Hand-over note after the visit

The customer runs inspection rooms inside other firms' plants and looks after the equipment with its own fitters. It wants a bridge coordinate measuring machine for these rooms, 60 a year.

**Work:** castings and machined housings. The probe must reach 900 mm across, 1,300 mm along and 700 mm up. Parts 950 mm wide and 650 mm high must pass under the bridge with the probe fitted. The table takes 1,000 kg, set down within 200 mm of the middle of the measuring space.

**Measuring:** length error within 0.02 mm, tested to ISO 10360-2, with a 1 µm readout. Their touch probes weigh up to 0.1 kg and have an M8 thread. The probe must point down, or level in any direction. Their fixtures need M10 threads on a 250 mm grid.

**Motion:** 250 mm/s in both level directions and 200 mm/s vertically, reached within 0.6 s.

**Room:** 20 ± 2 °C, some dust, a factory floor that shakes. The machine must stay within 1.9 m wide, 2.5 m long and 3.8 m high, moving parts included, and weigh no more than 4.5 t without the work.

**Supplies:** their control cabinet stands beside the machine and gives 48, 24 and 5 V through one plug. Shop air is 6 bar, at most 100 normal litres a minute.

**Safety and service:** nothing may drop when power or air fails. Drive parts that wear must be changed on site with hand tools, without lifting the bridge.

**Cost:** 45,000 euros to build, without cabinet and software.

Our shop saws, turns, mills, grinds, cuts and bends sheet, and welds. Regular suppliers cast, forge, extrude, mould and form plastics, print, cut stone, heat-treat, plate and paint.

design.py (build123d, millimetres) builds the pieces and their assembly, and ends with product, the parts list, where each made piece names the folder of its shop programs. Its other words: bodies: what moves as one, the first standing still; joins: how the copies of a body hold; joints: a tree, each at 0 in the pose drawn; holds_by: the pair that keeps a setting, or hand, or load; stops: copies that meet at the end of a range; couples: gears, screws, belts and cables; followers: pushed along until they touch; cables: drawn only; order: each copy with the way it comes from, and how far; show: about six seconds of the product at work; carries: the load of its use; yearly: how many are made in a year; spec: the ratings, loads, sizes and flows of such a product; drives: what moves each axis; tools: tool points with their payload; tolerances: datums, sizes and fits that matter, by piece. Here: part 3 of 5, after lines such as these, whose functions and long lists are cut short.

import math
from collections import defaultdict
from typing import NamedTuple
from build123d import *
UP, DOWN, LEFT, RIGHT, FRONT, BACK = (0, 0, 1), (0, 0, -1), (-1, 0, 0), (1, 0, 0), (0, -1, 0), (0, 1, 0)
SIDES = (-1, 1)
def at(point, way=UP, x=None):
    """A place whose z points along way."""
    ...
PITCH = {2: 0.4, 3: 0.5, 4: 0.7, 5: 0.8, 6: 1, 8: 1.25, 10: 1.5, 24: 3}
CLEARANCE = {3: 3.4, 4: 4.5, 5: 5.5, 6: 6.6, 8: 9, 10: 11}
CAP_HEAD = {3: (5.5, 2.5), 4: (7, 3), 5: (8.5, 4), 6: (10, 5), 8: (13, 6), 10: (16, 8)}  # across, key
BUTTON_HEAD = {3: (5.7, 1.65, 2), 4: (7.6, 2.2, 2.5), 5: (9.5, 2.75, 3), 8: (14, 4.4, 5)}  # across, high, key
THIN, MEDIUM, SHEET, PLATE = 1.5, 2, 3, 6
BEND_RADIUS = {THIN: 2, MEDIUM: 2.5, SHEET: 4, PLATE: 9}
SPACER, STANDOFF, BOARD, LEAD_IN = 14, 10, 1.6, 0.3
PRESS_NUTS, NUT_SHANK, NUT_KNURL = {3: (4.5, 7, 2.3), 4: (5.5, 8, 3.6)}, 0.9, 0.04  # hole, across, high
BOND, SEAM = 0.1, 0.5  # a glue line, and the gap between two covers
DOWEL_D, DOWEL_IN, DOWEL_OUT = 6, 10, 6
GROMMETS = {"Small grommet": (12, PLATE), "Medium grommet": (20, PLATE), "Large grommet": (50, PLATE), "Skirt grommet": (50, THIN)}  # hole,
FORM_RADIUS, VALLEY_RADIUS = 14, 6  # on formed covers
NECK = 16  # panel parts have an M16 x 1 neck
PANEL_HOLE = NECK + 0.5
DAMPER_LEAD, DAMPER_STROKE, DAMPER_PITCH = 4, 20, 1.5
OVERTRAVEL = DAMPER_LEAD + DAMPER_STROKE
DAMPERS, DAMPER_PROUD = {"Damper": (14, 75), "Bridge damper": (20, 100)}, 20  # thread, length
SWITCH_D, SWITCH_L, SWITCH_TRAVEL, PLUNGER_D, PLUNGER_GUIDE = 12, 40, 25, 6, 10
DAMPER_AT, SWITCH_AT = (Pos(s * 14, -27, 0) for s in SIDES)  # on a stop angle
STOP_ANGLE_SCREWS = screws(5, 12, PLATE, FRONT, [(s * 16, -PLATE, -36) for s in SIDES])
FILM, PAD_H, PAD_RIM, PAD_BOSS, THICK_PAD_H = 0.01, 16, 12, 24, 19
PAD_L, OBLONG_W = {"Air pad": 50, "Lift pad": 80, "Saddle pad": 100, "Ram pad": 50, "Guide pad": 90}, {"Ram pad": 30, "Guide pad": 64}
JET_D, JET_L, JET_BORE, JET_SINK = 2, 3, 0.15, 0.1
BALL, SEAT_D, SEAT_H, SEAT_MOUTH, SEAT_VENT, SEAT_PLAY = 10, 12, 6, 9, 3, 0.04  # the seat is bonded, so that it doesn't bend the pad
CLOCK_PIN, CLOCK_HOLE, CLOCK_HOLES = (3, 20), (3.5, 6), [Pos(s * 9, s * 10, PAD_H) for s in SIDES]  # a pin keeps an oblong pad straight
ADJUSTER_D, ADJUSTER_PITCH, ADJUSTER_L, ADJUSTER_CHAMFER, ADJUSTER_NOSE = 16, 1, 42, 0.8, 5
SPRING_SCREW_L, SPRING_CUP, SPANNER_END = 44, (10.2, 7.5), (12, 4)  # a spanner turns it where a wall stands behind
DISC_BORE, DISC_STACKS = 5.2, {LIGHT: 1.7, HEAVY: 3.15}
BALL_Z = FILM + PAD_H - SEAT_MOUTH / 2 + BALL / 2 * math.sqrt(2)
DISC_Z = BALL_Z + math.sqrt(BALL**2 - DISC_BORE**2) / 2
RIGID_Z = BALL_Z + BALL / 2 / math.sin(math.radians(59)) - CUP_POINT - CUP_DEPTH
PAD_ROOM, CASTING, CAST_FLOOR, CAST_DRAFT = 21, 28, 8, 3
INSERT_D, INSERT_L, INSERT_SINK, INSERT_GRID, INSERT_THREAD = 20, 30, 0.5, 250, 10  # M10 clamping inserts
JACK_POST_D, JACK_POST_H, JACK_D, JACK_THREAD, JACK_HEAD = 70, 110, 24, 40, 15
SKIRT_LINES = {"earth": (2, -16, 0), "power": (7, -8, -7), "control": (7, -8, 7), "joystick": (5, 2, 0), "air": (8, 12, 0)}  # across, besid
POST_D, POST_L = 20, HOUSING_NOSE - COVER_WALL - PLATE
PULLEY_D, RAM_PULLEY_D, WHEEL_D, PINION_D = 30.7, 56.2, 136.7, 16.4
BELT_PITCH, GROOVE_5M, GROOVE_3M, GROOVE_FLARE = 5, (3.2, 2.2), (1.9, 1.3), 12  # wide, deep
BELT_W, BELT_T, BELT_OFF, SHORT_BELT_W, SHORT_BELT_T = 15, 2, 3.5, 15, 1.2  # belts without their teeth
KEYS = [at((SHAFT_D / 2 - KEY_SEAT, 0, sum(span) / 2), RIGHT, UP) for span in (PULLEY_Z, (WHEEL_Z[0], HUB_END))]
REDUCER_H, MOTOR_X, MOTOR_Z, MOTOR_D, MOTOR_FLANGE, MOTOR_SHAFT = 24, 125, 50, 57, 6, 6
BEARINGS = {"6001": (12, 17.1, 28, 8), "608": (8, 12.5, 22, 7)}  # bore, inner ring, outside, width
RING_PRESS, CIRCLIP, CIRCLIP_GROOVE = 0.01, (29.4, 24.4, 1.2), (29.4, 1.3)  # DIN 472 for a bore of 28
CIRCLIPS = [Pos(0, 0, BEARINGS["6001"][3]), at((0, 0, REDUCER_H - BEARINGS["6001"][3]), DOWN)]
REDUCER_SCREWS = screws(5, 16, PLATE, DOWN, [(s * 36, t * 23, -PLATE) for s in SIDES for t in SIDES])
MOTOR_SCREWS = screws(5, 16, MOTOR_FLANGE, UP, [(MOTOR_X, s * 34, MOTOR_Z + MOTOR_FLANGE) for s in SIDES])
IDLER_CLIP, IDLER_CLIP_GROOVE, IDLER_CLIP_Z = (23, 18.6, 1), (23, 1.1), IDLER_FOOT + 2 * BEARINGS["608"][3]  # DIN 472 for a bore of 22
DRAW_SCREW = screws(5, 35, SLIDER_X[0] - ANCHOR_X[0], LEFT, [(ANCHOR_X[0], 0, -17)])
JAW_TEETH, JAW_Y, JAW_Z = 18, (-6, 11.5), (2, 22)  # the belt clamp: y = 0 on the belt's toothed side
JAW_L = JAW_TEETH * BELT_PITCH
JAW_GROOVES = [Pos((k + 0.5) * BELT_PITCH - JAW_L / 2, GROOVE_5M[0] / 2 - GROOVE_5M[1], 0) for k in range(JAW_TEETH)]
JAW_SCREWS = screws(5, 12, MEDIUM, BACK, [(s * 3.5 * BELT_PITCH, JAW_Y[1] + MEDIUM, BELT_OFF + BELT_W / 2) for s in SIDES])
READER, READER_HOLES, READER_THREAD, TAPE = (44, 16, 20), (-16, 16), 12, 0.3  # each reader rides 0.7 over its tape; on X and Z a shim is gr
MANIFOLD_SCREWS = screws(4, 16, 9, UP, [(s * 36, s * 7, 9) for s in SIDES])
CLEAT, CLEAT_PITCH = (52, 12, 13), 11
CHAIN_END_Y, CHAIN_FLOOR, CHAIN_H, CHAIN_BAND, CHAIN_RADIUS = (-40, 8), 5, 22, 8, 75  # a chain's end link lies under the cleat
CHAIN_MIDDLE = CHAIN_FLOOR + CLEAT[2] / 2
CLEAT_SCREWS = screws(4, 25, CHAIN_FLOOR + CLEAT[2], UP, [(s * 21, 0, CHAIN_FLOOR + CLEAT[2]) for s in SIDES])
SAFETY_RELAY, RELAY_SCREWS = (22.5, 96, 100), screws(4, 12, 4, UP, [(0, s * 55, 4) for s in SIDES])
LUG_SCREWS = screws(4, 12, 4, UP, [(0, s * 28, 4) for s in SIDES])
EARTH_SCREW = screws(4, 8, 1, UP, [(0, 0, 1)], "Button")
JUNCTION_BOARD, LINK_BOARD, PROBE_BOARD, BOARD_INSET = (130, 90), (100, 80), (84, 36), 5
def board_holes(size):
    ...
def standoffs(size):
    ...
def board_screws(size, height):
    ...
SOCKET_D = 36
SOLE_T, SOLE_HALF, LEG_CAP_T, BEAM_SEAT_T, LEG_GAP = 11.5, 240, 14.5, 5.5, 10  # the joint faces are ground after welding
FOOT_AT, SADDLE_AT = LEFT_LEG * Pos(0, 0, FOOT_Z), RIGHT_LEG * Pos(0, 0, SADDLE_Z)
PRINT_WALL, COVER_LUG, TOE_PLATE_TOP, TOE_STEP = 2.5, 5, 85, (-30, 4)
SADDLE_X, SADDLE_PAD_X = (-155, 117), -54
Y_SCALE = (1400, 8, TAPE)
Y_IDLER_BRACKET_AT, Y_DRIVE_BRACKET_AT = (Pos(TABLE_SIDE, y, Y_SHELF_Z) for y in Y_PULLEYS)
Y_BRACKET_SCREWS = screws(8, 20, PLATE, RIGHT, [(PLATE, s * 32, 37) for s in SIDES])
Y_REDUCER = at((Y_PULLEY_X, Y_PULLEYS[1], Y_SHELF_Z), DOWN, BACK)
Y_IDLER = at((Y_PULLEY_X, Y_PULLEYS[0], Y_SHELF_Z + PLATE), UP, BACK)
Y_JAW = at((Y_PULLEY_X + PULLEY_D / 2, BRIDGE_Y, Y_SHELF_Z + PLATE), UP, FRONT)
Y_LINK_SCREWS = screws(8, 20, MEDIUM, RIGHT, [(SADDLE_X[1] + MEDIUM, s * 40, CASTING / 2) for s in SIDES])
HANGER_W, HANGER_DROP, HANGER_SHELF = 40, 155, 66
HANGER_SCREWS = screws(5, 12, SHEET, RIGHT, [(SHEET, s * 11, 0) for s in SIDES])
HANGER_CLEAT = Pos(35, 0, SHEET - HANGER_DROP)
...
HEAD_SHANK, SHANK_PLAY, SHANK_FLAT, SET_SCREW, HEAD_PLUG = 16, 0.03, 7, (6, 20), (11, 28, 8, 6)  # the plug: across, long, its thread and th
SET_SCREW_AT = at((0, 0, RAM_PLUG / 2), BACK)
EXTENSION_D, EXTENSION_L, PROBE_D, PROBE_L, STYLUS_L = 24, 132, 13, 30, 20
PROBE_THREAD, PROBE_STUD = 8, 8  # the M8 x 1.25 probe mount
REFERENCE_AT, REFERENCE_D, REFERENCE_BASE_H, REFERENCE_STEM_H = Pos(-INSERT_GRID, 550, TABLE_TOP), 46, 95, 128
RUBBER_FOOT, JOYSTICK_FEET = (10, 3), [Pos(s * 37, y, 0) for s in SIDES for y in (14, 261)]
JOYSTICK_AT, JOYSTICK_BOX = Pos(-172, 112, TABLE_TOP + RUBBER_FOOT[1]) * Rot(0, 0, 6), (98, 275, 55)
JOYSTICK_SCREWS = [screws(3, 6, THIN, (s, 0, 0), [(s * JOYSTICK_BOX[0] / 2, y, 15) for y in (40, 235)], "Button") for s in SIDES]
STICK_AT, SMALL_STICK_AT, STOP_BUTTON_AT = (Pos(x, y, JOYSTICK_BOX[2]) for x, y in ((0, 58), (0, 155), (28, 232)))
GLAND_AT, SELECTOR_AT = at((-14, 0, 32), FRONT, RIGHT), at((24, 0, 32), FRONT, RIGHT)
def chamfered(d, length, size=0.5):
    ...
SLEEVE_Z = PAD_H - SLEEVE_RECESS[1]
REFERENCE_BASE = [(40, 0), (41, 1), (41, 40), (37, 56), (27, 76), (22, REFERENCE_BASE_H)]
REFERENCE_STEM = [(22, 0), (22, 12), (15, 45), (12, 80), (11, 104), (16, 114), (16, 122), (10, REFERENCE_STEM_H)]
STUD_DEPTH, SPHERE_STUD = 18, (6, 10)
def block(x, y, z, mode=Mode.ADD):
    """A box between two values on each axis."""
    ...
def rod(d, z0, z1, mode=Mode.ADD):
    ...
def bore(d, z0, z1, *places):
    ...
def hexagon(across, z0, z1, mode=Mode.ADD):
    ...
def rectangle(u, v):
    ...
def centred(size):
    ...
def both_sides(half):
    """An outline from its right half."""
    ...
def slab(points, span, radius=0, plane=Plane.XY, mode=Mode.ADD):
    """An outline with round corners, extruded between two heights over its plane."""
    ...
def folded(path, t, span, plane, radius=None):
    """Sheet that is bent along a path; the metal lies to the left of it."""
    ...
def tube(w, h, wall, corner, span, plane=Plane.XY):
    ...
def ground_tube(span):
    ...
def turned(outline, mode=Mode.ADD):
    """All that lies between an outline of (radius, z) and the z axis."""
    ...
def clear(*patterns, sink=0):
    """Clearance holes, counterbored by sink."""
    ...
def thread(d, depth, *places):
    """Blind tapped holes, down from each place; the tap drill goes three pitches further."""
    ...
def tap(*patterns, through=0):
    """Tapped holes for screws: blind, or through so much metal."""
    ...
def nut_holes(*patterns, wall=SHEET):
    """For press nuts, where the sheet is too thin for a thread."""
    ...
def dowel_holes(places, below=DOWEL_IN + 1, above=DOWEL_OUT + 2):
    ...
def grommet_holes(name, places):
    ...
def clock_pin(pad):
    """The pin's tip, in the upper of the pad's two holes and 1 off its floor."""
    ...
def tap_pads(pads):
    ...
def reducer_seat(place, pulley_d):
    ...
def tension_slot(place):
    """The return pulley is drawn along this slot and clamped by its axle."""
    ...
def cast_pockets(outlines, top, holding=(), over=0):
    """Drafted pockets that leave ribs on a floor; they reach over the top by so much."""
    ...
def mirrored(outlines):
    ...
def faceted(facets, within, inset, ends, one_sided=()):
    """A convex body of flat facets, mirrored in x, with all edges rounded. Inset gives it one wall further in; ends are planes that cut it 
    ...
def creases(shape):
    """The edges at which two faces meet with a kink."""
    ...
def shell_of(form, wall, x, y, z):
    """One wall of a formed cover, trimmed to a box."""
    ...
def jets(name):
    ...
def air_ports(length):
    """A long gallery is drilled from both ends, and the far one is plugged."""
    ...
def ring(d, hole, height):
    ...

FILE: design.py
def make_belt_clamp():
    """Each end of the belt goes edgewise into the slit, with nine teeth in the grooves; the tip of a link's screw bites 0.5 into its back."""
    with BuildPart() as clamp:
        slab(rectangle(centred(JAW_L), JAW_Z), (-JAW_Y[1], -JAW_Y[0]), 1, Plane.XZ)
        block(centred(JAW_L), (0, BELT_T), (0, BELT_OFF + BELT_W), Mode.SUBTRACT)
        bore(GROOVE_5M[0], *JAW_Z, *JAW_GROOVES)
        tap(JAW_SCREWS, through=JAW_Y[1] - BELT_T)
        bore(JAW_SCREWS.d - PITCH[JAW_SCREWS.d], -JAW_L, 0, *JAW_SCREWS.places)
    return clamp.part


def shelf_bracket(width):
    with BuildPart() as bracket:
        folded([(0, 52), (0, 0), (120, 0)], PLATE, centred(width), Plane.XZ)
        clear(Y_BRACKET_SCREWS)
    return bracket.part


def make_bridge_drive_bracket():
    with BuildPart() as bracket:
        add(shelf_bracket(100))
        reducer_seat(Y_DRIVE_BRACKET_AT.inverse() * Y_REDUCER, PULLEY_D)
    return bracket.part


def make_bridge_idler_bracket():
    with BuildPart() as bracket:
        add(shelf_bracket(112))
        tension_slot(Y_IDLER_BRACKET_AT.inverse() * Y_IDLER)
    return bracket.part


def make_bridge_link():
    """Stiff along the belt, and soft across it so that no side force reaches the pads."""
    jaw = SADDLE_AT.inverse() * Y_JAW
    with BuildPart() as link:
        slab(both_sides([(26, jaw.position.Z + JAW_Z[0]), (52, 0), (52, CASTING - 2)]), (SADDLE_X[1], SADDLE_X[1] + MEDIUM), 4, Plane.YZ)
        clear(Y_LINK_SCREWS, JAW_SCREWS.on(jaw))
    return link.part


def make_carriage_link():
    back = RAM_AHEAD - PLATE_BACK
    with BuildPart() as link:
        folded([(42, back), (JAW_Y[1], back), (JAW_Y[1], JAW_Z[0] + 1)], MEDIUM, centred(52), Plane.YZ)
        clear(JAW_SCREWS)
        nut_holes(X_LINK_SCREWS.within(X_JAW), wall=MEDIUM)
    return link.part


def make_ram_link():
    with BuildPart() as link:
        slab([(-34, -3), (11, -3), (11, 14), (-36, 57), (-56, 57), (-56, 3)], (RAM_CAP_HALF, RAM_CAP_HALF + MEDIUM), 4, Plane.YZ)
        clear(Z_LINK_SCREWS, JAW_SCREWS.on(Z_JAW))
    return link.part


def cable_hanger(path, cleat):
    with BuildPart() as hanger:
        folded(path, SHEET, centred(HANGER_W), Plane.XZ)
        clear(HANGER_SCREWS)
        nut_holes(CLEAT_SCREWS.on(cleat))
    return hanger.part


def make_bridge_cable_hanger():
    return cable_hanger([(0, 10), (0, -HANGER_DROP), (HANGER_SHELF, -HANGER_DROP)], HANGER_CLEAT)


def make_carriage_cable_hanger():
    return cable_hanger([(-HANGER_SHELF, -X_HANGER_DROP), (SHEET, -X_HANGER_DROP), (SHEET, 10)], X_HANGER_CLEAT)


# ================================================================ beam
def beam_half(path):
    """A channel with the holes for the leg screws, and for the driver above them."""
    with BuildPart() as half:
        folded(path, PLATE, (-BEAM_HALF, BEAM_HALF), Plane.YZ)
        clear(BEAM_SCREWS.within(BEAM))
        bore(LEG_SCREW_ACCESS, BEAM_H - 2 * PLATE, BEAM_H, *BEAM_SCREWS.within(BEAM).places)
    return half.part


def make_beam_front():
    with BuildPart() as front:
        add(beam_half([(BEAM_D / 2, BEAM_H), (0, BEAM_H), (0, 0), (BEAM_D / 2, 0)]))
        reducer_seat(X_REDUCER, PULLEY_D)
        tension_slot(X_IDLER)
        clear(BELT_GUARD_SCREWS)
        tap(GUARD_STANDOFFS, through=PLATE)
        bore(DOWEL_D + 4, 0, BEAM_SEAT_T + PLATE, *(seat * dowel for seat in BEAM_SEATS for dowel in LEG_DOWELS))  # the reamer runs out here
    return front.part


def make_beam_back():
    with BuildPart() as back:
        add(beam_half([(BEAM_D / 2, 0), (BEAM_D, 0), (BEAM_D, BEAM_H), (BEAM_D / 2, BEAM_H)]))
        grommet_holes("Large grommet", TRUNK_PORTS)
        grommet_holes("Medium grommet", SWITCH_PORTS)
        tap(X_TRAY_SCREWS.on(X_TRAY_AT), standoffs(LINK_BOARD).on(BEAM_BOARD_AT), MANIFOLD_SCREWS.on(BEAM_MANIFOLD_AT), EARTH_SCREW.on(BEAM_EARTH_AT),
            STOP_ANGLE_SCREWS.on(*X_STOPS), *(STOP_HOOD_SCREWS[s].on(STOP_HOODS[s]) for s in SIDES), through=PLATE)
    return back.part


def make_beam_rib():
    w, h = BEAM_D - 2 * PLATE, BEAM_H - 2 * PLATE
    with BuildPart() as rib:
        slab(rectangle(centred(w), centred(h - 2 * RIB_GAP)), (-PLATE, 0), BEND_RADIUS[PLATE] + 2)
        slab(rectangle(centred(w - 2 * RIB_RIM), centred(h - 2 * RIB_RIM)), (-PLATE, 0), 15, mode=Mode.SUBTRACT)
        tap(BEAM_END_SCREWS, through=PLATE)
        bore(11, -PLATE, 0, Pos(DRAW_SCREW.on(X_IDLER).places[0].position.Y - BEAM_D / 2, X_BELT_Z - BEAM_H / 2, 0))  # for the draw screw's driver
    return rib.part


def make_beam_end_cover():
    with BuildPart() as cover:
        slab(rectangle(centred(BEAM_D), centred(BEAM_H)), (0, MEDIUM), BEND_RADIUS[PLATE] + PLATE)
        clear(BEAM_END_SCREWS)
    return cover.part


def way_bar(size):
    with BuildPart() as bar:
        block(centred(size[0]), (0, size[1]), (0, size[2]))
    return bar.part


def make_front_way():
    return way_bar(FRONT_WAY)


def make_upright_way():
    return way_bar(UPRIGHT_WAY)


def make_lift_way():
    return way_bar(LIFT_WAY)


def make_scale_seat():
    return way_bar(SCALE_SEAT)


def make_rear_way():
    with BuildPart() as way:
        ground_tube(centred(REAR_WAY_L))
    return way.part


def belt_guard(side):
    """One half, which comes forward while the carriage stands at the other end. It is open on top for the carriage's link, and shut round its pulley."""
    (left, right), (low, high) = BELT_GUARD_X, BELT_GUARD_Z
    front, corner = -BELT_GUARD_OFF - THIN, THIN + BEND_RADIUS[THIN] + 1
    with BuildPart() as guard:
        folded([(front, high - corner), (front, low), (-1, low)], THIN, (left + corner, right - corner), Plane.YZ)
        block(centred(2 * (BELT_GUARD_OPEN - SHEET)), (front, front + THIN), (low + corner, high))
        for span in ((left + corner, -BELT_GUARD_OPEN), (BELT_GUARD_OPEN, right - corner)):
            folded([(-7, high), (front, high), (front, low + corner)], THIN, span, Plane.YZ)
        folded([(left, -1), (left, front), (right, front), (right, -1)], THIN, (low + corner, high - corner), Plane.XY)
        clear(GUARD_FACE_SCREWS)
        block((side * SEAM / 2, side * 2 * BEAM_HALF), (2 * front, 0), (0, BEAM_H), Mode.INTERSECT)
    return guard.part


def make_left_belt_guard():
    return belt_guard(-1)


def make_right_belt_guard():
    return belt_guard(1)


def make_guard_post():
    with BuildPart() as post:
        rod(POST_D, -BELT_GUARD_OFF, 0)
        thread(5, 12, Pos())
    return post.part


def stop_hood(side):
    """Covers the holes over the leg screws, and the lead of the overtravel switch. The lift way runs on in a notch in its top."""
    end = side * STOP_HOOD_L[side]
    front, back, corner = STOP_HOOD_FRONT, BEAM_D + SHEET, SHEET + BEND_RADIUS[SHEET]
    with BuildPart() as hood:
        folded([(back, -55), (back, STOP_HOOD_H), (front, STOP_HOOD_H), (front, 0)], SHEET, sorted((0, end - side * corner)), Plane.YZ)
        folded([(end, 0), (end, STOP_HOOD_H), (0, STOP_HOOD_H)][::side], SHEET, (corner - back, -front - corner), Plane.XZ)
        slab(rectangle(centred(LIFT_WAY[0] - 2 * TOP_WAY_HALF + 12), (LIFT_WAY_Y - 6, LIFT_WAY_Y + LIFT_WAY[1] + 6)), (0, STOP_HOOD_H), 6, mode=Mode.SUBTRACT)
        clear(STOP_HOOD_SCREWS[side])
    return hood.part


def make_left_stop_hood():
    return stop_hood(-1)


def make_right_stop_hood():
    return stop_hood(1)


def make_beam_cable_tray():
    with BuildPart() as tray:
        folded([(0, 60), (0, 0), (120, 0), (120, 30)], SHEET, centred(X_TRAY_L), Plane.YZ)
        clear(X_TRAY_SCREWS)
        nut_holes(CLEAT_SCREWS.on(X_TRAY_CLEAT))
    return tray.part


# ================================================================ carriage and mast
PLATE_PADS = [pad.on(CARRIAGE_PLATE_AT.inverse()) for pad in X_FRONT_PADS + [tier[-1] for tier in Z_PADS]]
TOP_PADS = [pad.on(TOP_AT.inverse()) for pad in X_LIFT_PADS]


def make_carriage_plate():
    passing = [COLLAR_SCREWS.on(*COLLARS), X_LINK_SCREWS, X_READER_SCREWS.on(X_READER_AT)]
    blind = [TOP_SCREWS, CHIN_REAR_SCREWS, HOOD_BRACKET_SCREWS.on(*HOOD_BRACKETS), MANIFOLD_SCREWS.on(X_MANIFOLD_AT, Z_MANIFOLD_AT), EARTH_SCREW.on(CARRIAGE_EARTH_AT)]
    in_floor = [standoffs(LINK_BOARD).on(CARRIAGE_BOARD_AT), LUG_SCREWS.on(BALANCE_SWITCH_AT, BRAKE_VALVE_AT)]
    with BuildPart() as plate:
        slab(both_sides(PLATE_OUTLINE), (0, CASTING), 12)
        cast_pockets(mirrored(PLATE_POCKETS), CASTING, PLATE_HOLDING)
        tap_pads(PLATE_PADS)
        dowel_holes([CARRIAGE_PLATE_AT.inverse() * dowel for dowel in TOP_DOWELS])
        clear(*(pattern.within(CARRIAGE_PLATE_AT) for pattern in passing))
        tap(*(pattern.within(CARRIAGE_PLATE_AT) for pattern in blind))
        tap(*(pattern.within(CARRIAGE_PLATE_AT) for pattern in in_floor), through=CAST_FLOOR)
        bore(14, 0, CASTING, *(Pos(x, z, 0) for x, z in PLATE_TUBE_HOLES))
    return plate.part


def make_carriage_top():
    with BuildPart() as top:
        slab(both_sides(TOP_OUTLINE), (0, TOP_T), 9)
        cast_pockets(mirrored(TOP_POCKETS), TOP_T, TOP_HOLDING)
        tap_pads(TOP_PADS)
        dowel_holes([TOP_AT.inverse() * dowel for dowel in TOP_DOWELS], above=TOP_T)
        clear(TOP_SCREWS.within(TOP_AT), sink=TOP_T)
        clear(REAR_HOOK_SCREWS.within(TOP_AT), DOG_SCREWS.on(DOG_AT).within(TOP_AT))
        tap(MAST_SCREWS.on(MAST_FOOT_AT).within(TOP_AT), through=TOP_T)
        tap(TOP_COVER_SCREWS.on(TOP_COVER_AT).within(TOP_AT), HANGER_SCREWS.on(X_HANGER_AT).within(TOP_AT))
    return top.part


def make_stop_dog():
    with BuildPart() as dog:
        block(centred(DOG[0]), centred(DOG[1]), (0, DOG[2]))
        tap(DOG_SCREWS)
        bore(CLEARANCE[6], *centred(DOG[1]), *(at((s * DOG_TUBE_HOLE[0], 0, DOG_TUBE_HOLE[1]), BACK) for s in SIDES))
    return dog.part


def make_ram_collar():
    outer, front = CAGE + COLLAR_WALL, COLLAR_FRONT - COLLAR_WALL
    with BuildPart() as collar:
        slab(both_sides([(outer - 14, front), (outer, front + 14), (outer, CAGE)]), centred(COLLAR_H))
        slab(rectangle((-CAGE, CAGE), (COLLAR_FRONT, 2 * CAGE)), centred(COLLAR_H), 7, mode=Mode.SUBTRACT)
        tap_pads(tier_pads()[:-1])
        clear(Z_PLATE_SCREWS)
        tap(COLLAR_SCREWS, CHIN_FRONT_SCREWS.within(COLLARS[0]))
    return collar.part


def make_ram_drive_plate():
    with BuildPart() as plate:
        slab(rectangle((-Z_PLATE_HALF, Z_PLATE_HALF), (TIERS[0] - Z_PLATE_PAST, TIERS[1] + Z_PLATE_PAST)), (-Z_WALL, -COLLAR_FRONT), 5, Plane.XZ)
        reducer_seat(Z_REDUCER, RAM_PULLEY_D)
        bore(20, -PLATE, 0, *(at((0, Z_WALL, z), BACK) for z in TIERS))
        grommet_holes("Medium grommet", Z_TUBE_PORTS)
        clear(Z_READER_SCREWS.on(Z_READER_AT))
        tap(Z_PLATE_SCREWS.on(*COLLARS), through=PLATE)
    return plate.part


def make_reader_shim():
    with BuildPart() as shim:
        slab(rectangle(centred(READER[0]), centred(READER[1])), (-MEDIUM, 0), 2)
        clear(Z_READER_SCREWS)
    return shim.part


def make_mast():
    patterns = [STOP_ANGLE_SCREWS.on(*Z_STOPS), IDLER_ARM_SCREWS.on(IDLER_ARM_AT), GALLOWS_SCREWS.on(GALLOWS_AT), TOWER_SCREWS, TOWER_CAP_SCREWS]
    with BuildPart() as mast:
        tube(*MAST, (0, MAST_L))
        tap(*(pattern.within(MAST_AT) for pattern in patterns), through=MAST[2])
    return mast.part


def make_mast_foot():
    with BuildPart() as foot:
        slab(rectangle(centred(2 * TOP_OUTLINE[0][0]), (CAGE, TOWER_BACK + SHEET)), (0, MAST_FOOT_T), 6)
        clear(MAST_SCREWS)
    return foot.part


def make_idler_arm():
    with BuildPart() as arm:
        folded([(-PLATE, 166), (-PLATE, 0), (MAST[0] / 2 + 22, 0)], PLATE, (-35, 56), Plane.XY)
        clear(IDLER_ARM_SCREWS)
        tension_slot(IDLER_ARM_AT.inverse() * Z_IDLER)
    return arm.part


def make_wire_gallows():
    with BuildPart() as gallows:
        folded([(0, -80), (0, 0), (-MAST_Y - 16, 0)], PLATE, centred(60), Plane.YZ)
        clear(GALLOWS_SCREWS)
        bore(CLEARANCE[WIRE_STUD], -PLATE, 0, *(Pos(0, y - MAST_Y, 0) for y in (0, CATCH_Y)))
    return gallows.part


def make_stop_angle():
    with BuildPart() as angle:
        folded([(0, -48), (0, 0), (-42, 0)], PLATE, centred(56), Plane.YZ)
        clear(STOP_ANGLE_SCREWS)
        bore(DAMPERS["Damper"][0], -PLATE, 0, DAMPER_AT)
        bore(SWITCH_D, -PLATE, 0, SWITCH_AT)
    return angle.part


def tower_form(inset, ends=()):
    return faceted(TOWER_FACETS, (centred(300), (-100, 200), (300, 1700)), inset, ends)


def hood_form(inset, ends=()):
    """Two shoulders, the channel between them, and the foot of the tower."""
    wall = [(CHANNEL_HALF + 10, NOSE, 0), (CHANNEL_HALF + 10, NOSE, 100), (CHANNEL_HALF - 2, TOWER_FRONT, 0)]
    shoulder = faceted(SHOULDER_FACETS, ((0, 380), (-340, 160), (40, 420)), inset, ends, [wall])
    with BuildPart() as form:
        add(faceted([NOSE_FACET, CHANNEL_FLOOR], (centred(200), (-340, 150), (40, 335)), inset, ends))
        add(shoulder)
        mirror(shoulder, Plane.YZ)
        add(tower_form(inset, ends))
        fillet(creases(form.part), VALLEY_RADIUS + inset)
    return form.part


def chin_form(inset, ends=()):
    return faceted(CHIN_FACETS, (centred(700), (-340, 150), (-40, 200)), inset, ends)


def make_carriage_hood():
    with BuildPart() as hood:
        shell_of(hood_form, SKIN, centred(800), (-400, HOOD_BACK), (WAIST + SEAM, TOWER_Z[0] - SEAM))
        clear(HOOD_SCREWS.on(*HOOD_BRACKETS))
        bore(PANEL_HOLE, -SKIN, 0, REGULATOR_AT)
    return hood.part


def make_nose_apron():
    with BuildPart() as apron:
        slab(both_sides(APRON), (0, MEDIUM), 6)
    return apron.part


def make_carriage_chin():
    with BuildPart() as chin:
        shell_of(chin_form, SKIN, centred(800), (-400, CHIN_BACK), (-50, WAIST))
        slab(rectangle(centred(RAM_WINDOW), centred(RAM_WINDOW)), (CHIN_Z, 0), WINDOW_CORNER, mode=Mode.SUBTRACT)
        clear(CHIN_REAR_SCREWS, CHIN_FRONT_SCREWS, PROBE_BOX_SCREWS.on(PROBE_BOX_AT))
        bore(20, 0, PROBE_BOX[2] + SKIN, PROBE_BOX_AT)
    return chin.part


def make_hood_bracket():
    reach = 55
    with BuildPart() as bracket:
        folded([(0, -55), (0, 0), (-reach * math.cos(HOOD_SLOPE), -reach * math.sin(HOOD_SLOPE))], SHEET, centred(24), Plane.YZ)
        clear(HOOD_BRACKET_SCREWS)
        nut_holes(HOOD_SCREWS)
    return bracket.part


def cap_tongue(grown=0, corner=0, mode=Mode.ADD):
    width, depth = CAP_TONGUE
    slab(rectangle(centred(width + 2 * grown), (TOWER_Z[1] - depth - grown, TOWER_Z[2])), (0, 100), corner, Plane.XZ, mode)


def make_tower_shell():
    with BuildPart() as tower:
        shell_of(tower_form, TOWER_SKIN, centred(300), (-100, TOWER_BACK - 2 * BOND), TOWER_Z[:2])
        cap_tongue(SEAM, NOTCH_CORNER, Mode.SUBTRACT)
        bore(PANEL_HOLE, -TOWER_SKIN, 0, GAUGE_AT)
    return tower.part


def make_tower_cap():
    depth = (-100, TOWER_BACK - 2 * BOND)
    with BuildPart() as above_edge:
        block(centred(300), depth, (TOWER_Z[1] + SEAM, 1700))
        cap_tongue()
    with BuildPart() as cap:
        shell_of(tower_form, TOWER_SKIN, centred(300), depth, (TOWER_Z[0], 1700))
        add(above_edge.part, mode=Mode.INTERSECT)
    return cap.part


def make_tower_block():
    with BuildPart() as lug:
        slab([(-TOWER_BLOCK_L, -TOWER_BLOCK), (-TOWER_SPLAY * TOWER_BLOCK, -TOWER_BLOCK), (0, 0), (-TOWER_BLOCK_L, 0)], centred(TOWER_BLOCK))
        tap(TOWER_BLOCK_SCREW, through=TOWER_BLOCK)
    return lug.part


def back_panel(span, pattern, blocks):
    with BuildPart() as panel:
        slab(both_sides([(tower_back_half(z), z) for z in span]), (-TOWER_BACK - SHEET, -TOWER_BACK), plane=Plane.XZ)
        clear(pattern, TOWER_BLOCK_SCREW.on(*blocks))
    return panel.part


def make_tower_back():
    return back_panel((TOWER_Z[0] + 22, TOWER_Z[1]), TOWER_SCREWS, SHELL_BLOCKS)


def make_tower_cap_back():
    with BuildPart() as panel:
        add(back_panel((TOWER_Z[1] + SEAM, TOWER_Z[2] + TOWER_FLARE), TOWER_CAP_SCREWS, CAP_BLOCKS))
        fillet(panel.edges().filter_by(Axis.Y).group_by(Axis.Z)[-1], 14)
    return panel.part


def make_carriage_rear_cover():
    front, back = TOP_COVER_Y
    corner = THIN + BEND_RADIUS[THIN]
    with BuildPart() as cover:
        folded(both_sides([(TOP_COVER_HALF, -TOP_COVER_SKIRT), (TOP_COVER_HALF, 0)]), THIN, (corner - back, -front), Plane.XZ)
        folded([(back, -TOP_COVER_TAIL), (back, 0), (front, 0)], THIN, centred(2 * (TOP_COVER_HALF - corner)), Plane.YZ)
        clear(TOP_COVER_SCREWS)
    return cover.part

def make_probe_box():
    """Holds the probe's interface board."""
    length, width, height = PROBE_BOX
    with BuildPart() as box:
        slab([(-length / 2, height), (-length / 2, 35), (8 - length / 2, 0), (length / 2, 0), (length / 2, height)], centred(width), plane=Plane.XZ)
        fillet(box.edges() - box.edges().group_by(Axis.Z)[-1], 3)
        slab([(PRINT_WALL - length / 2, height), (PRINT_WALL - length / 2, 35), (8 + PRINT_WALL - length / 2, PRINT_WALL),
              (length / 2 - PRINT_WALL, PRINT_WALL), (length / 2 - PRINT_WALL, height)], centred(width - 2 * PRINT_WALL), plane=Plane.XZ, mode=Mode.SUBTRACT)
        for s in SIDES:
            block((s * (length / 2 - 12), s * (length / 2 - 1)), centred(12), (height - 14, height))
        bore(5, -SKIN - 11, -SKIN, *PROBE_BOX_SCREWS.places)
        with Locations(*board_holes(PROBE_BOARD)):
            rod(8, 1, PROBE_BOSS)
            rod(4, PROBE_BOSS - 6, PROBE_BOSS, Mode.SUBTRACT)
    return box.part


# ================================================================ ram, balance and head
def make_ram():
    end = RAM_END - RAM_TOP
    with BuildPart() as ram:
        ground_tube((end, 0))
        for way in map(Vector, (LEFT, RIGHT, FRONT, BACK)):
            split(bisect_by=Plane(way * RAM_HALF + (0, 0, end + RAM_LEAD_IN), z_dir=way + DOWN), keep=Keep.BOTTOM)
        clear(*RAM_CAP_SCREWS)
        bore(CLEARANCE[SET_SCREW[0]], 0, RAM_HALF, Pos(0, 0, end) * SET_SCREW_AT)
    return ram.part


def ram_plug(span):
    slab(rectangle(centred(RAM_BORE - 2 * BOND), centred(RAM_BORE - 2 * BOND)), span, 8)


def make_ram_cap():
    """Carries the balance cylinder and the belt link; its tongue meets the dampers."""
    with BuildPart() as cap:
        slab(both_sides([(RAM_CAP_HALF, -RAM_HALF), (RAM_CAP_HALF, RAM_HALF), RAM_TONGUE]), (0, RAM_CAP_T), 4)
        ram_plug((-RAM_PLUG, 0))
        bore(CYLINDER_NOSE, -RAM_PLUG, RAM_CAP_T)
        bore(7, -RAM_PLUG, RAM_CAP_T, *(Pos(x, y, 0) for x, y in RAM_LEAD_HOLES))
        tap(*RAM_CAP_SCREWS, LOCK_SCREWS, Z_LINK_SCREWS)
    return cap.part


def make_head_flange():
    with BuildPart() as flange:
        ram_plug((0, RAM_PLUG))
        bore(HEAD_SHANK, 0, RAM_PLUG)
        chamfer(flange.edges(Select.LAST).filter_by(GeomType.CIRCLE).sort_by(Axis.Z)[0], LEAD_IN)
        bore(SET_SCREW[0], 0, RAM_HALF, SET_SCREW_AT)
    return flange.part


def make_balance_cylinder():
    with BuildPart() as cylinder:
        turned([(16, -CYLINDER_L), (16, 25 - CYLINDER_L), (13.5, 25 - CYLINDER_L), (13.5, -25), (16, -25), (16, 0), (CYLINDER_NOSE / 2, 0), (CYLINDER_NOSE / 2, 20)])
        bore(CYLINDER_BORE, 15 - CYLINDER_L, -20)
        bore(ROD_D + 0.1, -20, 20)
    return cylinder.part


def make_piston_rod():
    with BuildPart() as piston:
        rod(CYLINDER_BORE - 0.1, 0, 20)
        rod(ROD_D, 0, ROD_Z[1] - ROD_Z[0])
    return piston.part


def make_rod_lock():
    with BuildPart() as lock:
        slab(rectangle(centred(30), centred(60)), (RAM_CAP_T, RAM_CAP_T + 4), 4)
        slab(rectangle(centred(30), centred(34)), (RAM_CAP_T, RAM_CAP_T + 48), 4)
        bore(ROD_D + 0.2, 0, 60)
        clear(LOCK_SCREWS)
    return lock.part


WIRE_L = GALLOWS_AT.position.Z - ROD_Z[1]


def make_balance_wire():
    """Wire rope with a swaged socket below and a swaged stud above."""
    with BuildPart() as wire:
        rod(14, -ROD_IN_SOCKET, 20)
        rod(2.5, 20, WIRE_L)
        rod(WIRE_STUD, WIRE_L - 30, WIRE_L + 16)
        bore(ROD_D, -ROD_IN_SOCKET, 3)
    return wire.part


CATCH_L = WIRE_L + 16 + ROD_IN_SOCKET + CATCH_PLATE[1]


def make_catch_plate():
    """Tapped for the rod and for the catch wire."""
    width, height = CATCH_PLATE
    with BuildPart() as plate:
        slab(rectangle(centred(width), (-width / 2, CATCH_Y + width / 2)), (0, height), 3)
        bore(ROD_D, 0, height)
        bore(WIRE_STUD, 0, height, Pos(0, CATCH_Y, 0))
    return plate.part


def make_catch_wire():
    """Wire rope with a swaged stud at each end."""
    with BuildPart() as wire:
        rod(WIRE_STUD, 0, 30)
        rod(2.5, 30, CATCH_L - 16)
        rod(WIRE_STUD, CATCH_L - 46, CATCH_L)
    return wire.part


def make_head_plug():
    across, length, d, stud = HEAD_PLUG
    with BuildPart() as plug:
        turned([(d / 2, -stud), (d / 2, 0), (across / 2, 0), (across / 2, length / 2), (across / 4, length)])
    return plug.part


def make_head_mount():
    shank, top = (HEAD_SHANK - SHANK_PLAY) / 2, PIVOT_DROP + RAM_PLUG
    with BuildPart() as mount:
        turned([(17, HEAD_NECK), (RAM_HALF - 1, PIVOT_DROP - 4), (RAM_HALF - 1, PIVOT_DROP), (shank, PIVOT_DROP), (shank, top)])
        block(centred(HEAD_SHANK), (SHANK_FLAT, HEAD_SHANK), (PIVOT_DROP + 4, top - 4), Mode.SUBTRACT)
        bore(HEAD_PLUG[2], top - HEAD_PLUG[3] - 2, top)
        with Locations(at((0, 0, HEAD_NECK + 11), RIGHT)):
            rod(8, 0, 42)  # the knob that clamps the swivel
            with Locations((0, 0, 44)):
                Sphere(8)
        bore(20.1, HEAD_NECK, HEAD_NECK + 14)
    return mount.part


def make_head_fork():
    with BuildPart() as fork:
        with BuildSketch(Plane.YZ):
            Circle(23)
            Polygon((-15, 0), (15, 0), (12, 35), (-12, 35), align=None)
        extrude(amount=42, both=True)
        chamfer(fork.edges().filter_by(Axis.Y).group_by(Axis.Z)[-1], 11)
        block(centred(48.2), centred(60), (-30, 27), Mode.SUBTRACT)
        rod(30, 30, HEAD_NECK - 0.1)
        rod(20, 30, HEAD_NECK + 13.9)
        with Locations(at((0, 0, 0), RIGHT)):
            rod(12.1, -36, 36, Mode.SUBTRACT)
            rod(14, 42, 64)  # the knob that clamps the tilt
            with Locations((0, 0, 70)):
                Cone(7, 3, 12)
    return fork.part


def make_head_knuckle():
    with BuildPart() as knuckle:
        with Locations(at((0, 0, 0), RIGHT)):
            rod(52, -24, 24)
            rod(12, -35, 35)
        with Locations(at((0, 0, 0), FRONT)):
            rod(46, 0, 36)
            rod(22, 24, 36, Mode.SUBTRACT)
        rod(28, -HEAD_SOCKET, 0)
        bore(PROBE_THREAD, -HEAD_SOCKET, PROBE_STUD + 3 - HEAD_SOCKET)
    return knuckle.part


def make_probe_extension():
    with BuildPart() as extension:
        turned([(PROBE_D / 2 + 1, -EXTENSION_L), (EXTENSION_D / 2, 5 - EXTENSION_L), (EXTENSION_D / 2, -0.5), (EXTENSION_D / 2 - 0.5, 0)])
        rod(PROBE_THREAD, 0, PROBE_STUD)
        bore(PROBE_THREAD, -EXTENSION_L, PROBE_STUD + 2 - EXTENSION_L)
    return extension.part


def make_touch_probe():
    with BuildPart() as probe:
        turned([(4, -PROBE_L), (PROBE_D / 2, 3 - PROBE_L), (PROBE_D / 2, 0), (PROBE_THREAD / 2, 0), (PROBE_THREAD / 2, PROBE_STUD)])
        bore(2, -PROBE_L, 5 - PROBE_L)
    return probe.part


def make_stylus():
    with BuildPart() as stylus:
        turned([(0.75, -STYLUS_L), (0.75, -6), (1.5, -4), (1.5, 0), (1, 0), (1, 3)])
        with Locations((0, 0, -STYLUS_L)):
            Sphere(2)
    return stylus.part


# ================================================================ on the table
def make_reference_base():
    with BuildPart() as base:
        turned(REFERENCE_BASE)
        thread(INSERT_THREAD, STUD_DEPTH, at((0, 0, 0), DOWN), Pos(0, 0, REFERENCE_BASE_H))
    return base.part


def make_reference_stem():
    with BuildPart() as stem:
        turned(REFERENCE_STEM)
        thread(INSERT_THREAD, STUD_DEPTH, at((0, 0, 0), DOWN))
        thread(SPHERE_STUD[0], SPHERE_STUD[1] + 2, Pos(0, 0, REFERENCE_STEM_H))
    return stem.part


def make_reference_sphere():
    with BuildPart() as sphere:
        with Locations((0, 0, REFERENCE_D / 2 + 3)):
            Sphere(REFERENCE_D / 2)
        rod(16, 0, 8)
        rod(SPHERE_STUD[0], -SPHERE_STUD[1], 0)
    return sphere.part


def make_joystick_tray():
    width, length, height = JOYSTICK_BOX
    half, corner = width / 2 - THIN, THIN + BEND_RADIUS[THIN]
    with BuildPart() as tray:
        folded([(0, height - THIN), (0, 0), (length, 0), (length, height - THIN)], THIN, centred(2 * (half - corner)), Plane.YZ)
        folded([(-half, 24), (-half, 0), (half, 0), (half, 24)], THIN, (corner - length, -corner), Plane.XZ)
        nut_holes(*JOYSTICK_SCREWS, wall=THIN)
        bore(PANEL_HOLE, -THIN, 0, GLAND_AT, SELECTOR_AT)
    return tray.part


def make_joystick_lid():
    width, length, height = JOYSTICK_BOX
    with BuildPart() as lid:
        folded(both_sides([(width / 2, 4), (width / 2, height)]), THIN, (-length, 0), Plane.XZ)
        clear(*JOYSTICK_SCREWS)
        bore(PANEL_HOLE, -THIN, 0, STICK_AT, SMALL_STICK_AT, STOP_BUTTON_AT)
    return lid.part


# ================================================================ electric and air parts
def panel_part(outline, behind, hole=0):
    """A round unit whose neck goes through a panel at z = 0."""
    with BuildPart() as unit:
        turned([(NECK / 2, -behind), (NECK / 2, 0), *outline])
        if hole:
            bore(hole, -behind, outline[-1][1])
    return unit.part


def make_main_joystick():
    return panel_part([(15, 0), (13, 4), (5, 9), (5, 14), (11, 22), (13, 36), (11, 50), (5, 57)], 28)


def make_ram_joystick():
    return panel_part([(13, 0), (11, 4), (4, 8), (4, 14), (8, 20), (9, 30), (7, 38), (3, 42)], 28)


def make_stop_button():
    return panel_part([(12, 0), (12, 8), (15, 10), (15, 22), (12, 28), (6, 31)], 28)


def make_cable_boot():
    return panel_part([(11, 0), (11, 8), (9, 12), (6, 48)], 12, hole=7)


def make_speed_switch():
    with BuildPart() as switch:
        slab(rectangle(centred(36), centred(18)), (0, 6), 2)
        rod(NECK, -20, 0)
    return switch.part


def make_balance_gauge():
    return panel_part([(17, 0), (17, 9), (16, 10), (14, 10), (14, 8)], 13)


def make_balance_regulator():
    return panel_part([(17, 0), (17, 3), (13, 4), (12, 14), (10, 15)], 26)


def make_joystick_socket():
    return panel_part([(11, 0), (11, 4), (9, 4), (9, 30), (6, 40)], 16)


def make_air_inlet():
    return panel_part([(11, 0), (11, 6), (8, 6), (8, 20)], 20, hole=8)


def lugged(width, height):
    """The body of a unit on a foot with two lugs."""
    with BuildPart() as unit:
        slab(rectangle(centred(24), centred(68)), (0, LUG_SCREWS.grip), 5)
        slab(rectangle(centred(width), centred(38)), (0, height), 4)
        clear(LUG_SCREWS)
    return unit.part


def make_filter_regulator():
    with BuildPart() as unit:
        add(lugged(44, 50))
        with Locations(at((0, 0, 32), FRONT)):
            rod(14, 0, 40)
            rod(34, 38, 125)  # the water trap's bowl
        rod(30, 50, 56)  # the gauge
        bore(12, LUG_SCREWS.grip, 60, *(Pos(0, place.position.Y, 0) for place in LUG_SCREWS.places))
    return unit.part


def make_solenoid_valve():
    with BuildPart() as valve:
        add(lugged(36, 24))
        rod(28, 24, 48)
    return valve.part


def make_brake_valve():
    return lugged(20, 19)


def make_safety_relay():
    width, length, height = SAFETY_RELAY
    with BuildPart() as relay:
        slab(rectangle(centred(width), centred(length)), (0, height), 2)
        slab(rectangle(centred(12), centred(length + 26)), (0, RELAY_SCREWS.grip), 4)
        clear(RELAY_SCREWS)
    return relay.part


def make_pressure_switch():
    return lugged(30, 36)


def make_cabinet_socket():
    with BuildPart() as socket:
        slab(rectangle(centred(44), centred(68)), (0, LUG_SCREWS.grip), 8)
        rod(SOCKET_D, -18, 24)
        bore(SOCKET_D - 6, 10, 24)
        block(centred(3), (12, 16), (10, 24))  # the key
        clear(LUG_SCREWS)
    return socket.part


def plunger_body(d, length, stroke):
    """A threaded barrel; its origin is the tip of its plunger."""
    with BuildPart() as barrel:
        rod(d, -stroke - length, -stroke)
        bore(PLUNGER_D + 0.1, -2 * stroke - PLUNGER_GUIDE, 0)
    return barrel.part


def plunger(stroke):
    with BuildPart() as pin:
        rod(PLUNGER_D, -stroke - PLUNGER_GUIDE, 0)
    return pin.part


def make_damper():
    return plunger_body(*DAMPERS["Damper"], DAMPER_STROKE)


def make_damper_rod():
    return plunger(DAMPER_STROKE)


def make_bridge_damper():
    return plunger_body(*DAMPERS["Bridge damper"], DAMPER_STROKE)


def make_bridge_damper_rod():
    return plunger(DAMPER_STROKE)


def make_overtravel_switch():
    return plunger_body(SWITCH_D, SWITCH_L, SWITCH_TRAVEL)


def make_switch_plunger():
    return plunger(SWITCH_TRAVEL)


def make_earth_tag():
    with BuildPart() as tag:
        rod(8, 0, EARTH_SCREW.grip)
        block((0, 16), centred(4), (0, EARTH_SCREW.grip))
        block((8, 16), centred(4), (0, 4))
        clear(EARTH_SCREW)
    return tag.part


def make_scale_reader():
    with BuildPart() as reader:
        slab(rectangle(centred(READER[0]), centred(READER[1])), (0, READER[2]), 2)
        bore(4, 0, READER_THREAD, *(Pos(x, 0, 0) for x in READER_HOLES))
    return reader.part


def linear_scale(size):
    with BuildPart() as strip:
        block(centred(size[0]), centred(size[1]), (0, size[2]))
    return strip.part


def make_bridge_scale():
    return linear_scale(Y_SCALE)


def make_carriage_scale():
    return linear_scale(X_SCALE)


def make_ram_scale():
    return linear_scale(Z_SCALE)


def make_chain_end():
    with BuildPart() as link:
        block(centred(CLEAT[0]), CHAIN_END_Y, (0, CHAIN_FLOOR))
        for s in SIDES:
            slab(rectangle((CHAIN_END_Y[0], -CLEAT[1]), (0, CHAIN_H)), sorted((s * CLEAT[0] / 2, s * (CLEAT[0] / 2 - CHAIN_BAND))), 4, Plane.YZ)
        clear(CLEAT_SCREWS)
    return link.part


def make_cable_cleat():
    with BuildPart() as cleat:
        slab(rectangle(centred(CLEAT[0]), centred(CLEAT[1])), (CHAIN_FLOOR, CHAIN_FLOOR + CLEAT[2]), 2)
        bore(8, *centred(CLEAT[1]), *(at((k * CLEAT_PITCH, 0, CHAIN_MIDDLE), BACK) for k in (-1, 0, 1)))
        clear(CLEAT_SCREWS)
    return cleat.part


def grommet(name, lines=()):
    hole, wall = GROMMETS[name]
    with BuildPart() as part:
        rod(hole, -wall, 0)
        for lip in (Pos(), at((0, 0, -wall), DOWN)):
            with Locations(lip):
                Cone(hole / 2 + 1, hole / 2, 1.5, align=(Align.CENTER, Align.CENTER, Align.MIN))
        for d, x, y in lines or [(hole - 5, 0, 0)]:
            bore(d, -wall - 2, 2, Pos(x, y, 0))
    return part.part


def make_small_grommet():
    return grommet("Small grommet")


def make_medium_grommet():
    return grommet("Medium grommet")


def make_large_grommet():
    return grommet("Large grommet")


def make_skirt_grommet():
    """Each line has a hole of its own, so that the housing stays shut to fingers."""
    return grommet("Skirt grommet", SKIRT_LINES.values())


def make_tie_mount():
    with BuildPart() as mount:
        slab(rectangle(centred(28), centred(28)), (0, 4), 3)
    return mount.part


def bare_board(size):
    with BuildPart() as board:
        block(centred(size[0]), centred(size[1]), (0, BOARD))
        bore(3.2, 0, BOARD, *(Pos(x, y, 0) for x, y in board_holes(size)))
    return board.part


def make_junction_board():
    return bare_board(JUNCTION_BOARD)


def make_link_board():
    return bare_board(LINK_BOARD)


def make_probe_board():
    return bare_board(PROBE_BOARD)


# ================================================================ standard parts
def make_cap_screw(d, length):
    across, key = CAP_HEAD[d]
    with BuildPart() as screw:
        turned([(d / 2, -length), (d / 2, 0), (across / 2, 0), (across / 2, 0.9 * d), (0.45 * across, d)])
        hexagon(key, 0.45 * d, d, Mode.SUBTRACT)
    return screw.part


def make_button_screw(d, length):
    across, height, key = BUTTON_HEAD[d]
    with BuildPart() as screw:
        turned([(d / 2, -length), (d / 2, 0), (across / 2, 0), (across / 2, 0.15 * height), (0.42 * across, 0.55 * height), (0.23 * across, height)])
        hexagon(key, 0.4 * height, height, Mode.SUBTRACT)
    return screw.part


def nut(d, across, height):
    with BuildPart() as part:
        hexagon(across, 0, height)
        bore(d, 0, height)
    return part.part


def make_locknut():
    return nut(ADJUSTER_D, 24, 8)


def make_switch_nut():
    return nut(SWITCH_D, 18, 6)


def make_damper_nut():
    return nut(DAMPERS["Damper"][0], 21, 7)


def make_bridge_damper_nut():
    return nut(DAMPERS["Bridge damper"][0], 30, 10)


def make_nut():
    return nut(8, 13, 6.8)


def make_jack_nut():
    return nut(JACK_D, 36, 21.5)


def make_jack_screw():
    with BuildPart() as screw:
        rod(JACK_D, -120, 0)
        hexagon(36, 0, JACK_HEAD)
    return screw.part


def circlip(size):
    with BuildPart() as clip:
        add(ring(*size))
        block((0, size[0]), centred(0.3 * size[0]), (0, size[2]), Mode.SUBTRACT)
    return clip.part


def make_circlip():
    return circlip(CIRCLIP)


def make_idler_circlip():
    return circlip(IDLER_CLIP)


def press_nut(d):
    hole, across, height = PRESS_NUTS[d]
    with BuildPart() as part:
        rod(across, 0, height)
        rod(hole + NUT_KNURL, -NUT_SHANK, 0)
        bore(d, -NUT_SHANK, height)
    return part.part


def make_press_nut_m3():
    return press_nut(3)


def make_press_nut_m4():
    return press_nut(4)


def dowel(d, length):
    with BuildPart() as pin:
        turned(chamfered(d + 0.01, length, d / 10))  # m6
    return pin.part


def make_dowel():
    return dowel(DOWEL_D, DOWEL_IN + DOWEL_OUT)


def make_clock_pin():
    return dowel(*CLOCK_PIN)


def make_set_screw():
    d, length = SET_SCREW
    with BuildPart() as screw:
        turned([(0.4 * d, -length), (d / 2, 0.1 * d - length), (d / 2, 0)])
        hexagon(d / 2, -d, 0, Mode.SUBTRACT)
    return screw.part


def make_rubber_foot():
    d, height = RUBBER_FOOT
    with BuildPart() as foot:
        turned([(d / 2 - 0.8, -height), (d / 2, 0)])
    return foot.part


def make_spacer():
    return ring(10, 5.3, SPACER)


def make_stud():
    with BuildPart() as stud:
        rod(INSERT_THREAD, -30, 0)
    return stud.part


def standoff(height):
    with BuildPart() as pillar:
        hexagon(5.5, 0, height)
        rod(3, -6, 0)
        bore(3, height - 7, height)
    return pillar.part


def make_board_standoff():
    return standoff(STANDOFF)


def make_guard_standoff():
    return standoff(BELT_GUARD_OFF)


def brass_insert(d, length):
    with BuildPart() as insert:
        rod(d + 1, -length, 0)
        bore(d, -length, 0)
    return insert.part


def make_cover_insert():
    return brass_insert(4, 8)


def make_board_insert():
    return brass_insert(3, 4)


def inner_ring(size):
    hole, across, _, width = BEARINGS[size]
    return ring(across, hole, width)


def outer_ring(size):
    _, across, outside, width = BEARINGS[size]
    with BuildPart() as bearing:
        add(ring(outside, across + 0.1, width))
        bore(outside - 4, 0, 0.3)
        bore(outside - 4, width - 0.3, width)
    return bearing.part


def make_shaft_bearing_inner():
    return inner_ring("6001")


def make_shaft_bearing_outer():
    return outer_ring("6001")


def make_idler_bearing_inner():
    return inner_ring("608")


def make_idler_bearing_outer():
    return outer_ring("608")


# ================================================================ order of assembly
# The screws of the drives, links and stops, the cylinder's nose, the wire's socket and the catch wire's stud and nut go in with threadlocker.
PLACES, BODIES, STOPS = defaultdict(list), defaultdict(list), defaultdict(list)
JOINS, JOINTS, COUPLES, FOLLOWERS, MOTORS = [], [], [], [], {}
STRIKERS = {"Y": "Guide saddle-1", "X": "Stop dog-1", "Z": "Ram cap-1"}


def spot(frame, point=(0, 0, 0)):
    return [round(v, 3) for v in (frame * Pos(*point)).position]


def aim(frame, way=UP):
    return [round(v, 6) for v in (frame * Pos(*way)).position - frame.position]


def join(how, these, those):
    JOINS.extend([a, b, how] for a in these for b in those)


class Bench:
    """An assembly, step by step. It notes each copy's place and body; places and ways are given in its frame."""

    def __init__(self, name, body, frame=Pos()):
        self.name, self.body, self.frame, self.steps = name, body, frame, []

    def copy(self, piece, place, body=None):
        PLACES[piece].append(self.frame * place)
        BODIES[body or self.body].append(f"{piece}-{len(PLACES[piece])}")
        return BODIES[body or self.body][-1]

    def step(self, names, way):
        """way: where it comes from, a list of moves from its place outward, or how it is laid in place."""
        if not self.steps:
            self.steps.append({"put": names})
        elif isinstance(way, str):
            self.steps.append({"put": names, "in_place": way})
        elif isinstance(way, list):
            self.steps.append({"put": names, "path": [aim(self.frame, move) for move in way]})
        else:
            self.steps.append({"put": names, "from": aim(self.frame, Vector(way).normalized()), "travel": max(round(Vector(way).length), 60)})
        return names

    def put(self, piece, *places, way=None, body=None):
        """Without a way, each copy comes in along its own z."""
        return [self.step([self.copy(piece, place, body)], way or tuple(aim(place)))[0] for place in places or [Pos()]]

    def pair(self, fixed, moving, place, body, way):
        """The two parts of one bought unit."""
        return self.step([self.copy(fixed, place), self.copy(moving, place, body)], way)

    def screw(self, *patterns, piece=None, then=()):
        for pattern in patterns:
            for place in pattern.places:
                self.put(piece or f"{pattern.head} screw M{pattern.d}x{pattern.length}", place, way=[aim(place, (0, 0, pattern.length + 15)), *then])

    def spacers(self, pattern):
        return self.put("Spacer", *(place * Pos(0, 0, -pattern.grip) for place in pattern.places))

    def inserts(self, piece, pattern, into):
        join("press", self.put(piece, *(place * Pos(0, 0, -pattern.grip) for place in pattern.places)), into)

    def dowels(self, into, places):
        join("press", self.put("Dowel", *(place * Pos(0, 0, -DOWEL_IN) for place in places)), into)

    def aside(self, name, place=Pos(), body=None):
        return Bench(name, body or self.body, self.frame * place)

    def take(self, other, way):
        step = Bench("", "", self.frame)
        step.steps = self.steps[:1]
        step.step([f"@{other.name}"], way)
        self.steps += [{"group": other.name, "steps": other.steps}, step.steps[-1]]

    def fix(self, piece, place, pattern, way=None):
        """A piece and its own screws."""
        names = self.put(piece, place, way=way or tuple(aim(place * pattern.places[0])))
        self.screw(pattern.on(place))
        return names

    def nutted(self, piece, place, *patterns, way=UP, wall=SHEET):
        """A sheet that comes with its press nuts."""
        unit = self.aside(f"{piece.lower()} {len(PLACES[piece]) + 1} with its nuts", place)
        sheet = unit.put(piece)
        for pattern in patterns:
            join("press", unit.put(f"Press nut M{pattern.d}", *(screw * at((0, 0, -pattern.grip - wall), DOWN) for screw in pattern.places)), sheet)
        self.take(unit, way)
        return sheet

    def panel_part(self, piece, place, wall):
        self.put(piece, place)
        self.put("Locknut", place * at((0, 0, -wall), DOWN), way=[aim(place, (0, 0, -32))])

    def board(self, piece, size, place):
        self.screw(standoffs(size).on(place), piece="Board standoff", then=[aim(place, (0, 0, 20))])
        self.put(piece, place * Pos(0, 0, STANDOFF))
        self.screw(board_screws(size, STANDOFF).on(place))

    def chain_end(self, place):
        self.put("Chain end", place)
        self.fix("Cable cleat", place, CLEAT_SCREWS)

    def plunger_unit(self, fixed, moving, tip, stroke, striker):
        """A barrel and its sprung plunger, which the striker pushes in."""
        body = f"{moving.lower()} {len(PLACES[moving]) + 1}"
        barrel, pin = self.pair(fixed, moving, tip, body, tuple(aim(tip, (0, 0, 70))))
        JOINTS.append({"name": body, "type": "slide", "on": self.body, "moves": body, "at": spot(self.frame * tip, (0, 0, -stroke)),
                       "axis": aim(self.frame * tip, DOWN), "range": [0, stroke]})
        FOLLOWERS.append({"joint": body, "between": [pin, striker], "toward": -1})
        return barrel

    def damper(self, axis, piece, place, proud, striker, nut_at=Pos()):
        STOPS[axis].append([striker, self.plunger_unit(piece, f"{piece} rod", place * Pos(0, 0, proud + DAMPER_STROKE), DAMPER_STROKE, striker)])
        self.put(f"{piece} nut", place * nut_at)

    def overtravel_switch(self, axis, place, tip):
        self.plunger_unit("Overtravel switch", "Switch plunger", place * Pos(0, 0, tip), SWITCH_TRAVEL, STRIKERS[axis])
        self.put("Switch nut", place)

    def stop(self, axis, place, way):
        self.fix("Stop angle", place, STOP_ANGLE_SCREWS, way)
        self.damper(axis, "Damper", place * DAMPER_AT, DAMPER_PROUD, STRIKERS[axis])
        self.overtravel_switch(axis, place * SWITCH_AT, DAMPER_PROUD + OVERTRAVEL)

    def pads(self, pads, holder=()):
        """Springs and ball are stuck in with grease; once the pad is pushed into the sleeve, all stay on the screw."""
        for pad in pads:
            place, nut_z, springs, piece = pad
            inward = [aim(place, (0, 0, -9)), aim(place, (-PAD_L[piece] / 2 - 45, 0, 0))]
            if piece in OBLONG_W:
                join("press", self.put("Clock pin", clock_pin(pad)), holder)
            if springs:
                screw = self.put("Spring screw", place * Pos(0, 0, DISC_Z + DISC_STACKS[springs] - SPRING_CUP[1]))
            else:
                screw = self.put("Pad screw", place * Pos(0, 0, RIGID_Z))
            self.put("Locknut", place * Pos(0, 0, nut_z))
            sleeve = self.put("Pad sleeve", place * Pos(0, 0, FILM + SLEEVE_Z), way=inward)
            if springs:
                self.put(springs, place * Pos(0, 0, DISC_Z), way=inward)
            self.put("Pivot ball", place * Pos(0, 0, BALL_Z), way=inward)
            unit = self.aside(f"pad {len(PLACES['Pivot ball'])}", place * Pos(0, 0, FILM))
            body = unit.put(piece)
            join("glue", unit.step([unit.copy("Air jet", jet * Pos(0, 0, JET_SINK)) for jet in jets(piece)], DOWN), body)
            seat = unit.put("Ball seat", Pos(0, 0, PAD_H - SEAT_H))
            join("glue", seat, body)
            for fitting, port in zip(("Air fitting", "Gallery plug"), air_ports(PAD_L[piece])):  # with thread sealant
                unit.put(fitting, port)
            self.take(unit, inward)
            join("press", sleeve, screw + seat)

    def hinge(self, body, place=Pos()):
        JOINTS.append({"name": body, "type": "hinge", "on": self.body, "moves": body, "at": spot(self.frame * place), "axis": aim(self.frame * place)})


def fit_reducer(bench, axis, place, way, toothed="Drive pulley", motor="Axis motor"):
    unit, pulley, rotor = bench.aside(f"{axis} reducer", place), f"{axis} pulley", f"{axis} motor"
    housing = unit.put("Reducer housing")
    for clip in CIRCLIPS:
        join("snap", unit.put("Circlip", clip, way=tuple(aim(clip, DOWN))), housing)
    # The shaft stands on its collar while the first bearing is pressed on by its inner ring; a sleeve on the outer ring then presses both into the housing.
    spindle = unit.aside(f"{axis} shaft with its bearing")
    shaft = spindle.put("Pulley shaft", body=pulley)
    first_outer, first_inner = spindle.pair("Shaft bearing outer", "Shaft bearing inner", Pos(), pulley, UP)
    unit.take(spindle, DOWN)
    # The second bearing is pressed by both rings at once, with a stepped anvil under the collar and the housing.
    second_outer, second_inner = unit.pair("Shaft bearing outer", "Shaft bearing inner", Pos(0, 0, REDUCER_H - BEARINGS["6001"][3]), pulley, UP)
    join("press", [first_outer, second_outer], housing)
    unit.put("Wheel spacer", Pos(0, 0, REDUCER_H), body=pulley)
    join("press", [first_inner, second_inner] + unit.put("Shaft key", *KEYS, body=pulley), shaft)
    output, wheel = unit.put(toothed, way=DOWN, body=pulley), unit.put("Reduction wheel", body=pulley)
    join("glue", output + wheel, shaft)  # the keys drive them, and retaining compound takes up the play
    seat = Pos(MOTOR_X, 0, MOTOR_Z)
    drive = unit.aside(f"{axis} servomotor", seat)
    MOTORS[axis] = drive.pair(motor, f"{motor} rotor", Pos(), rotor, UP)
    pinion = drive.put("Motor pinion", way=DOWN, body=rotor)
    join("glue", pinion, MOTORS[axis][1:])  # the flat drives it, and retaining compound keeps it on
    unit.take(drive, UP)
    unit.screw(MOTOR_SCREWS)
    unit.hinge(pulley)
    unit.hinge(rotor, seat)
    COUPLES.append({"follows": rotor, "drive": pulley, "between": pinion + wheel, "belt": unit.put("Reducer belt", way="wound")[0]})
    bench.take(unit, way)
    bench.screw(REDUCER_SCREWS.on(place))
    return output
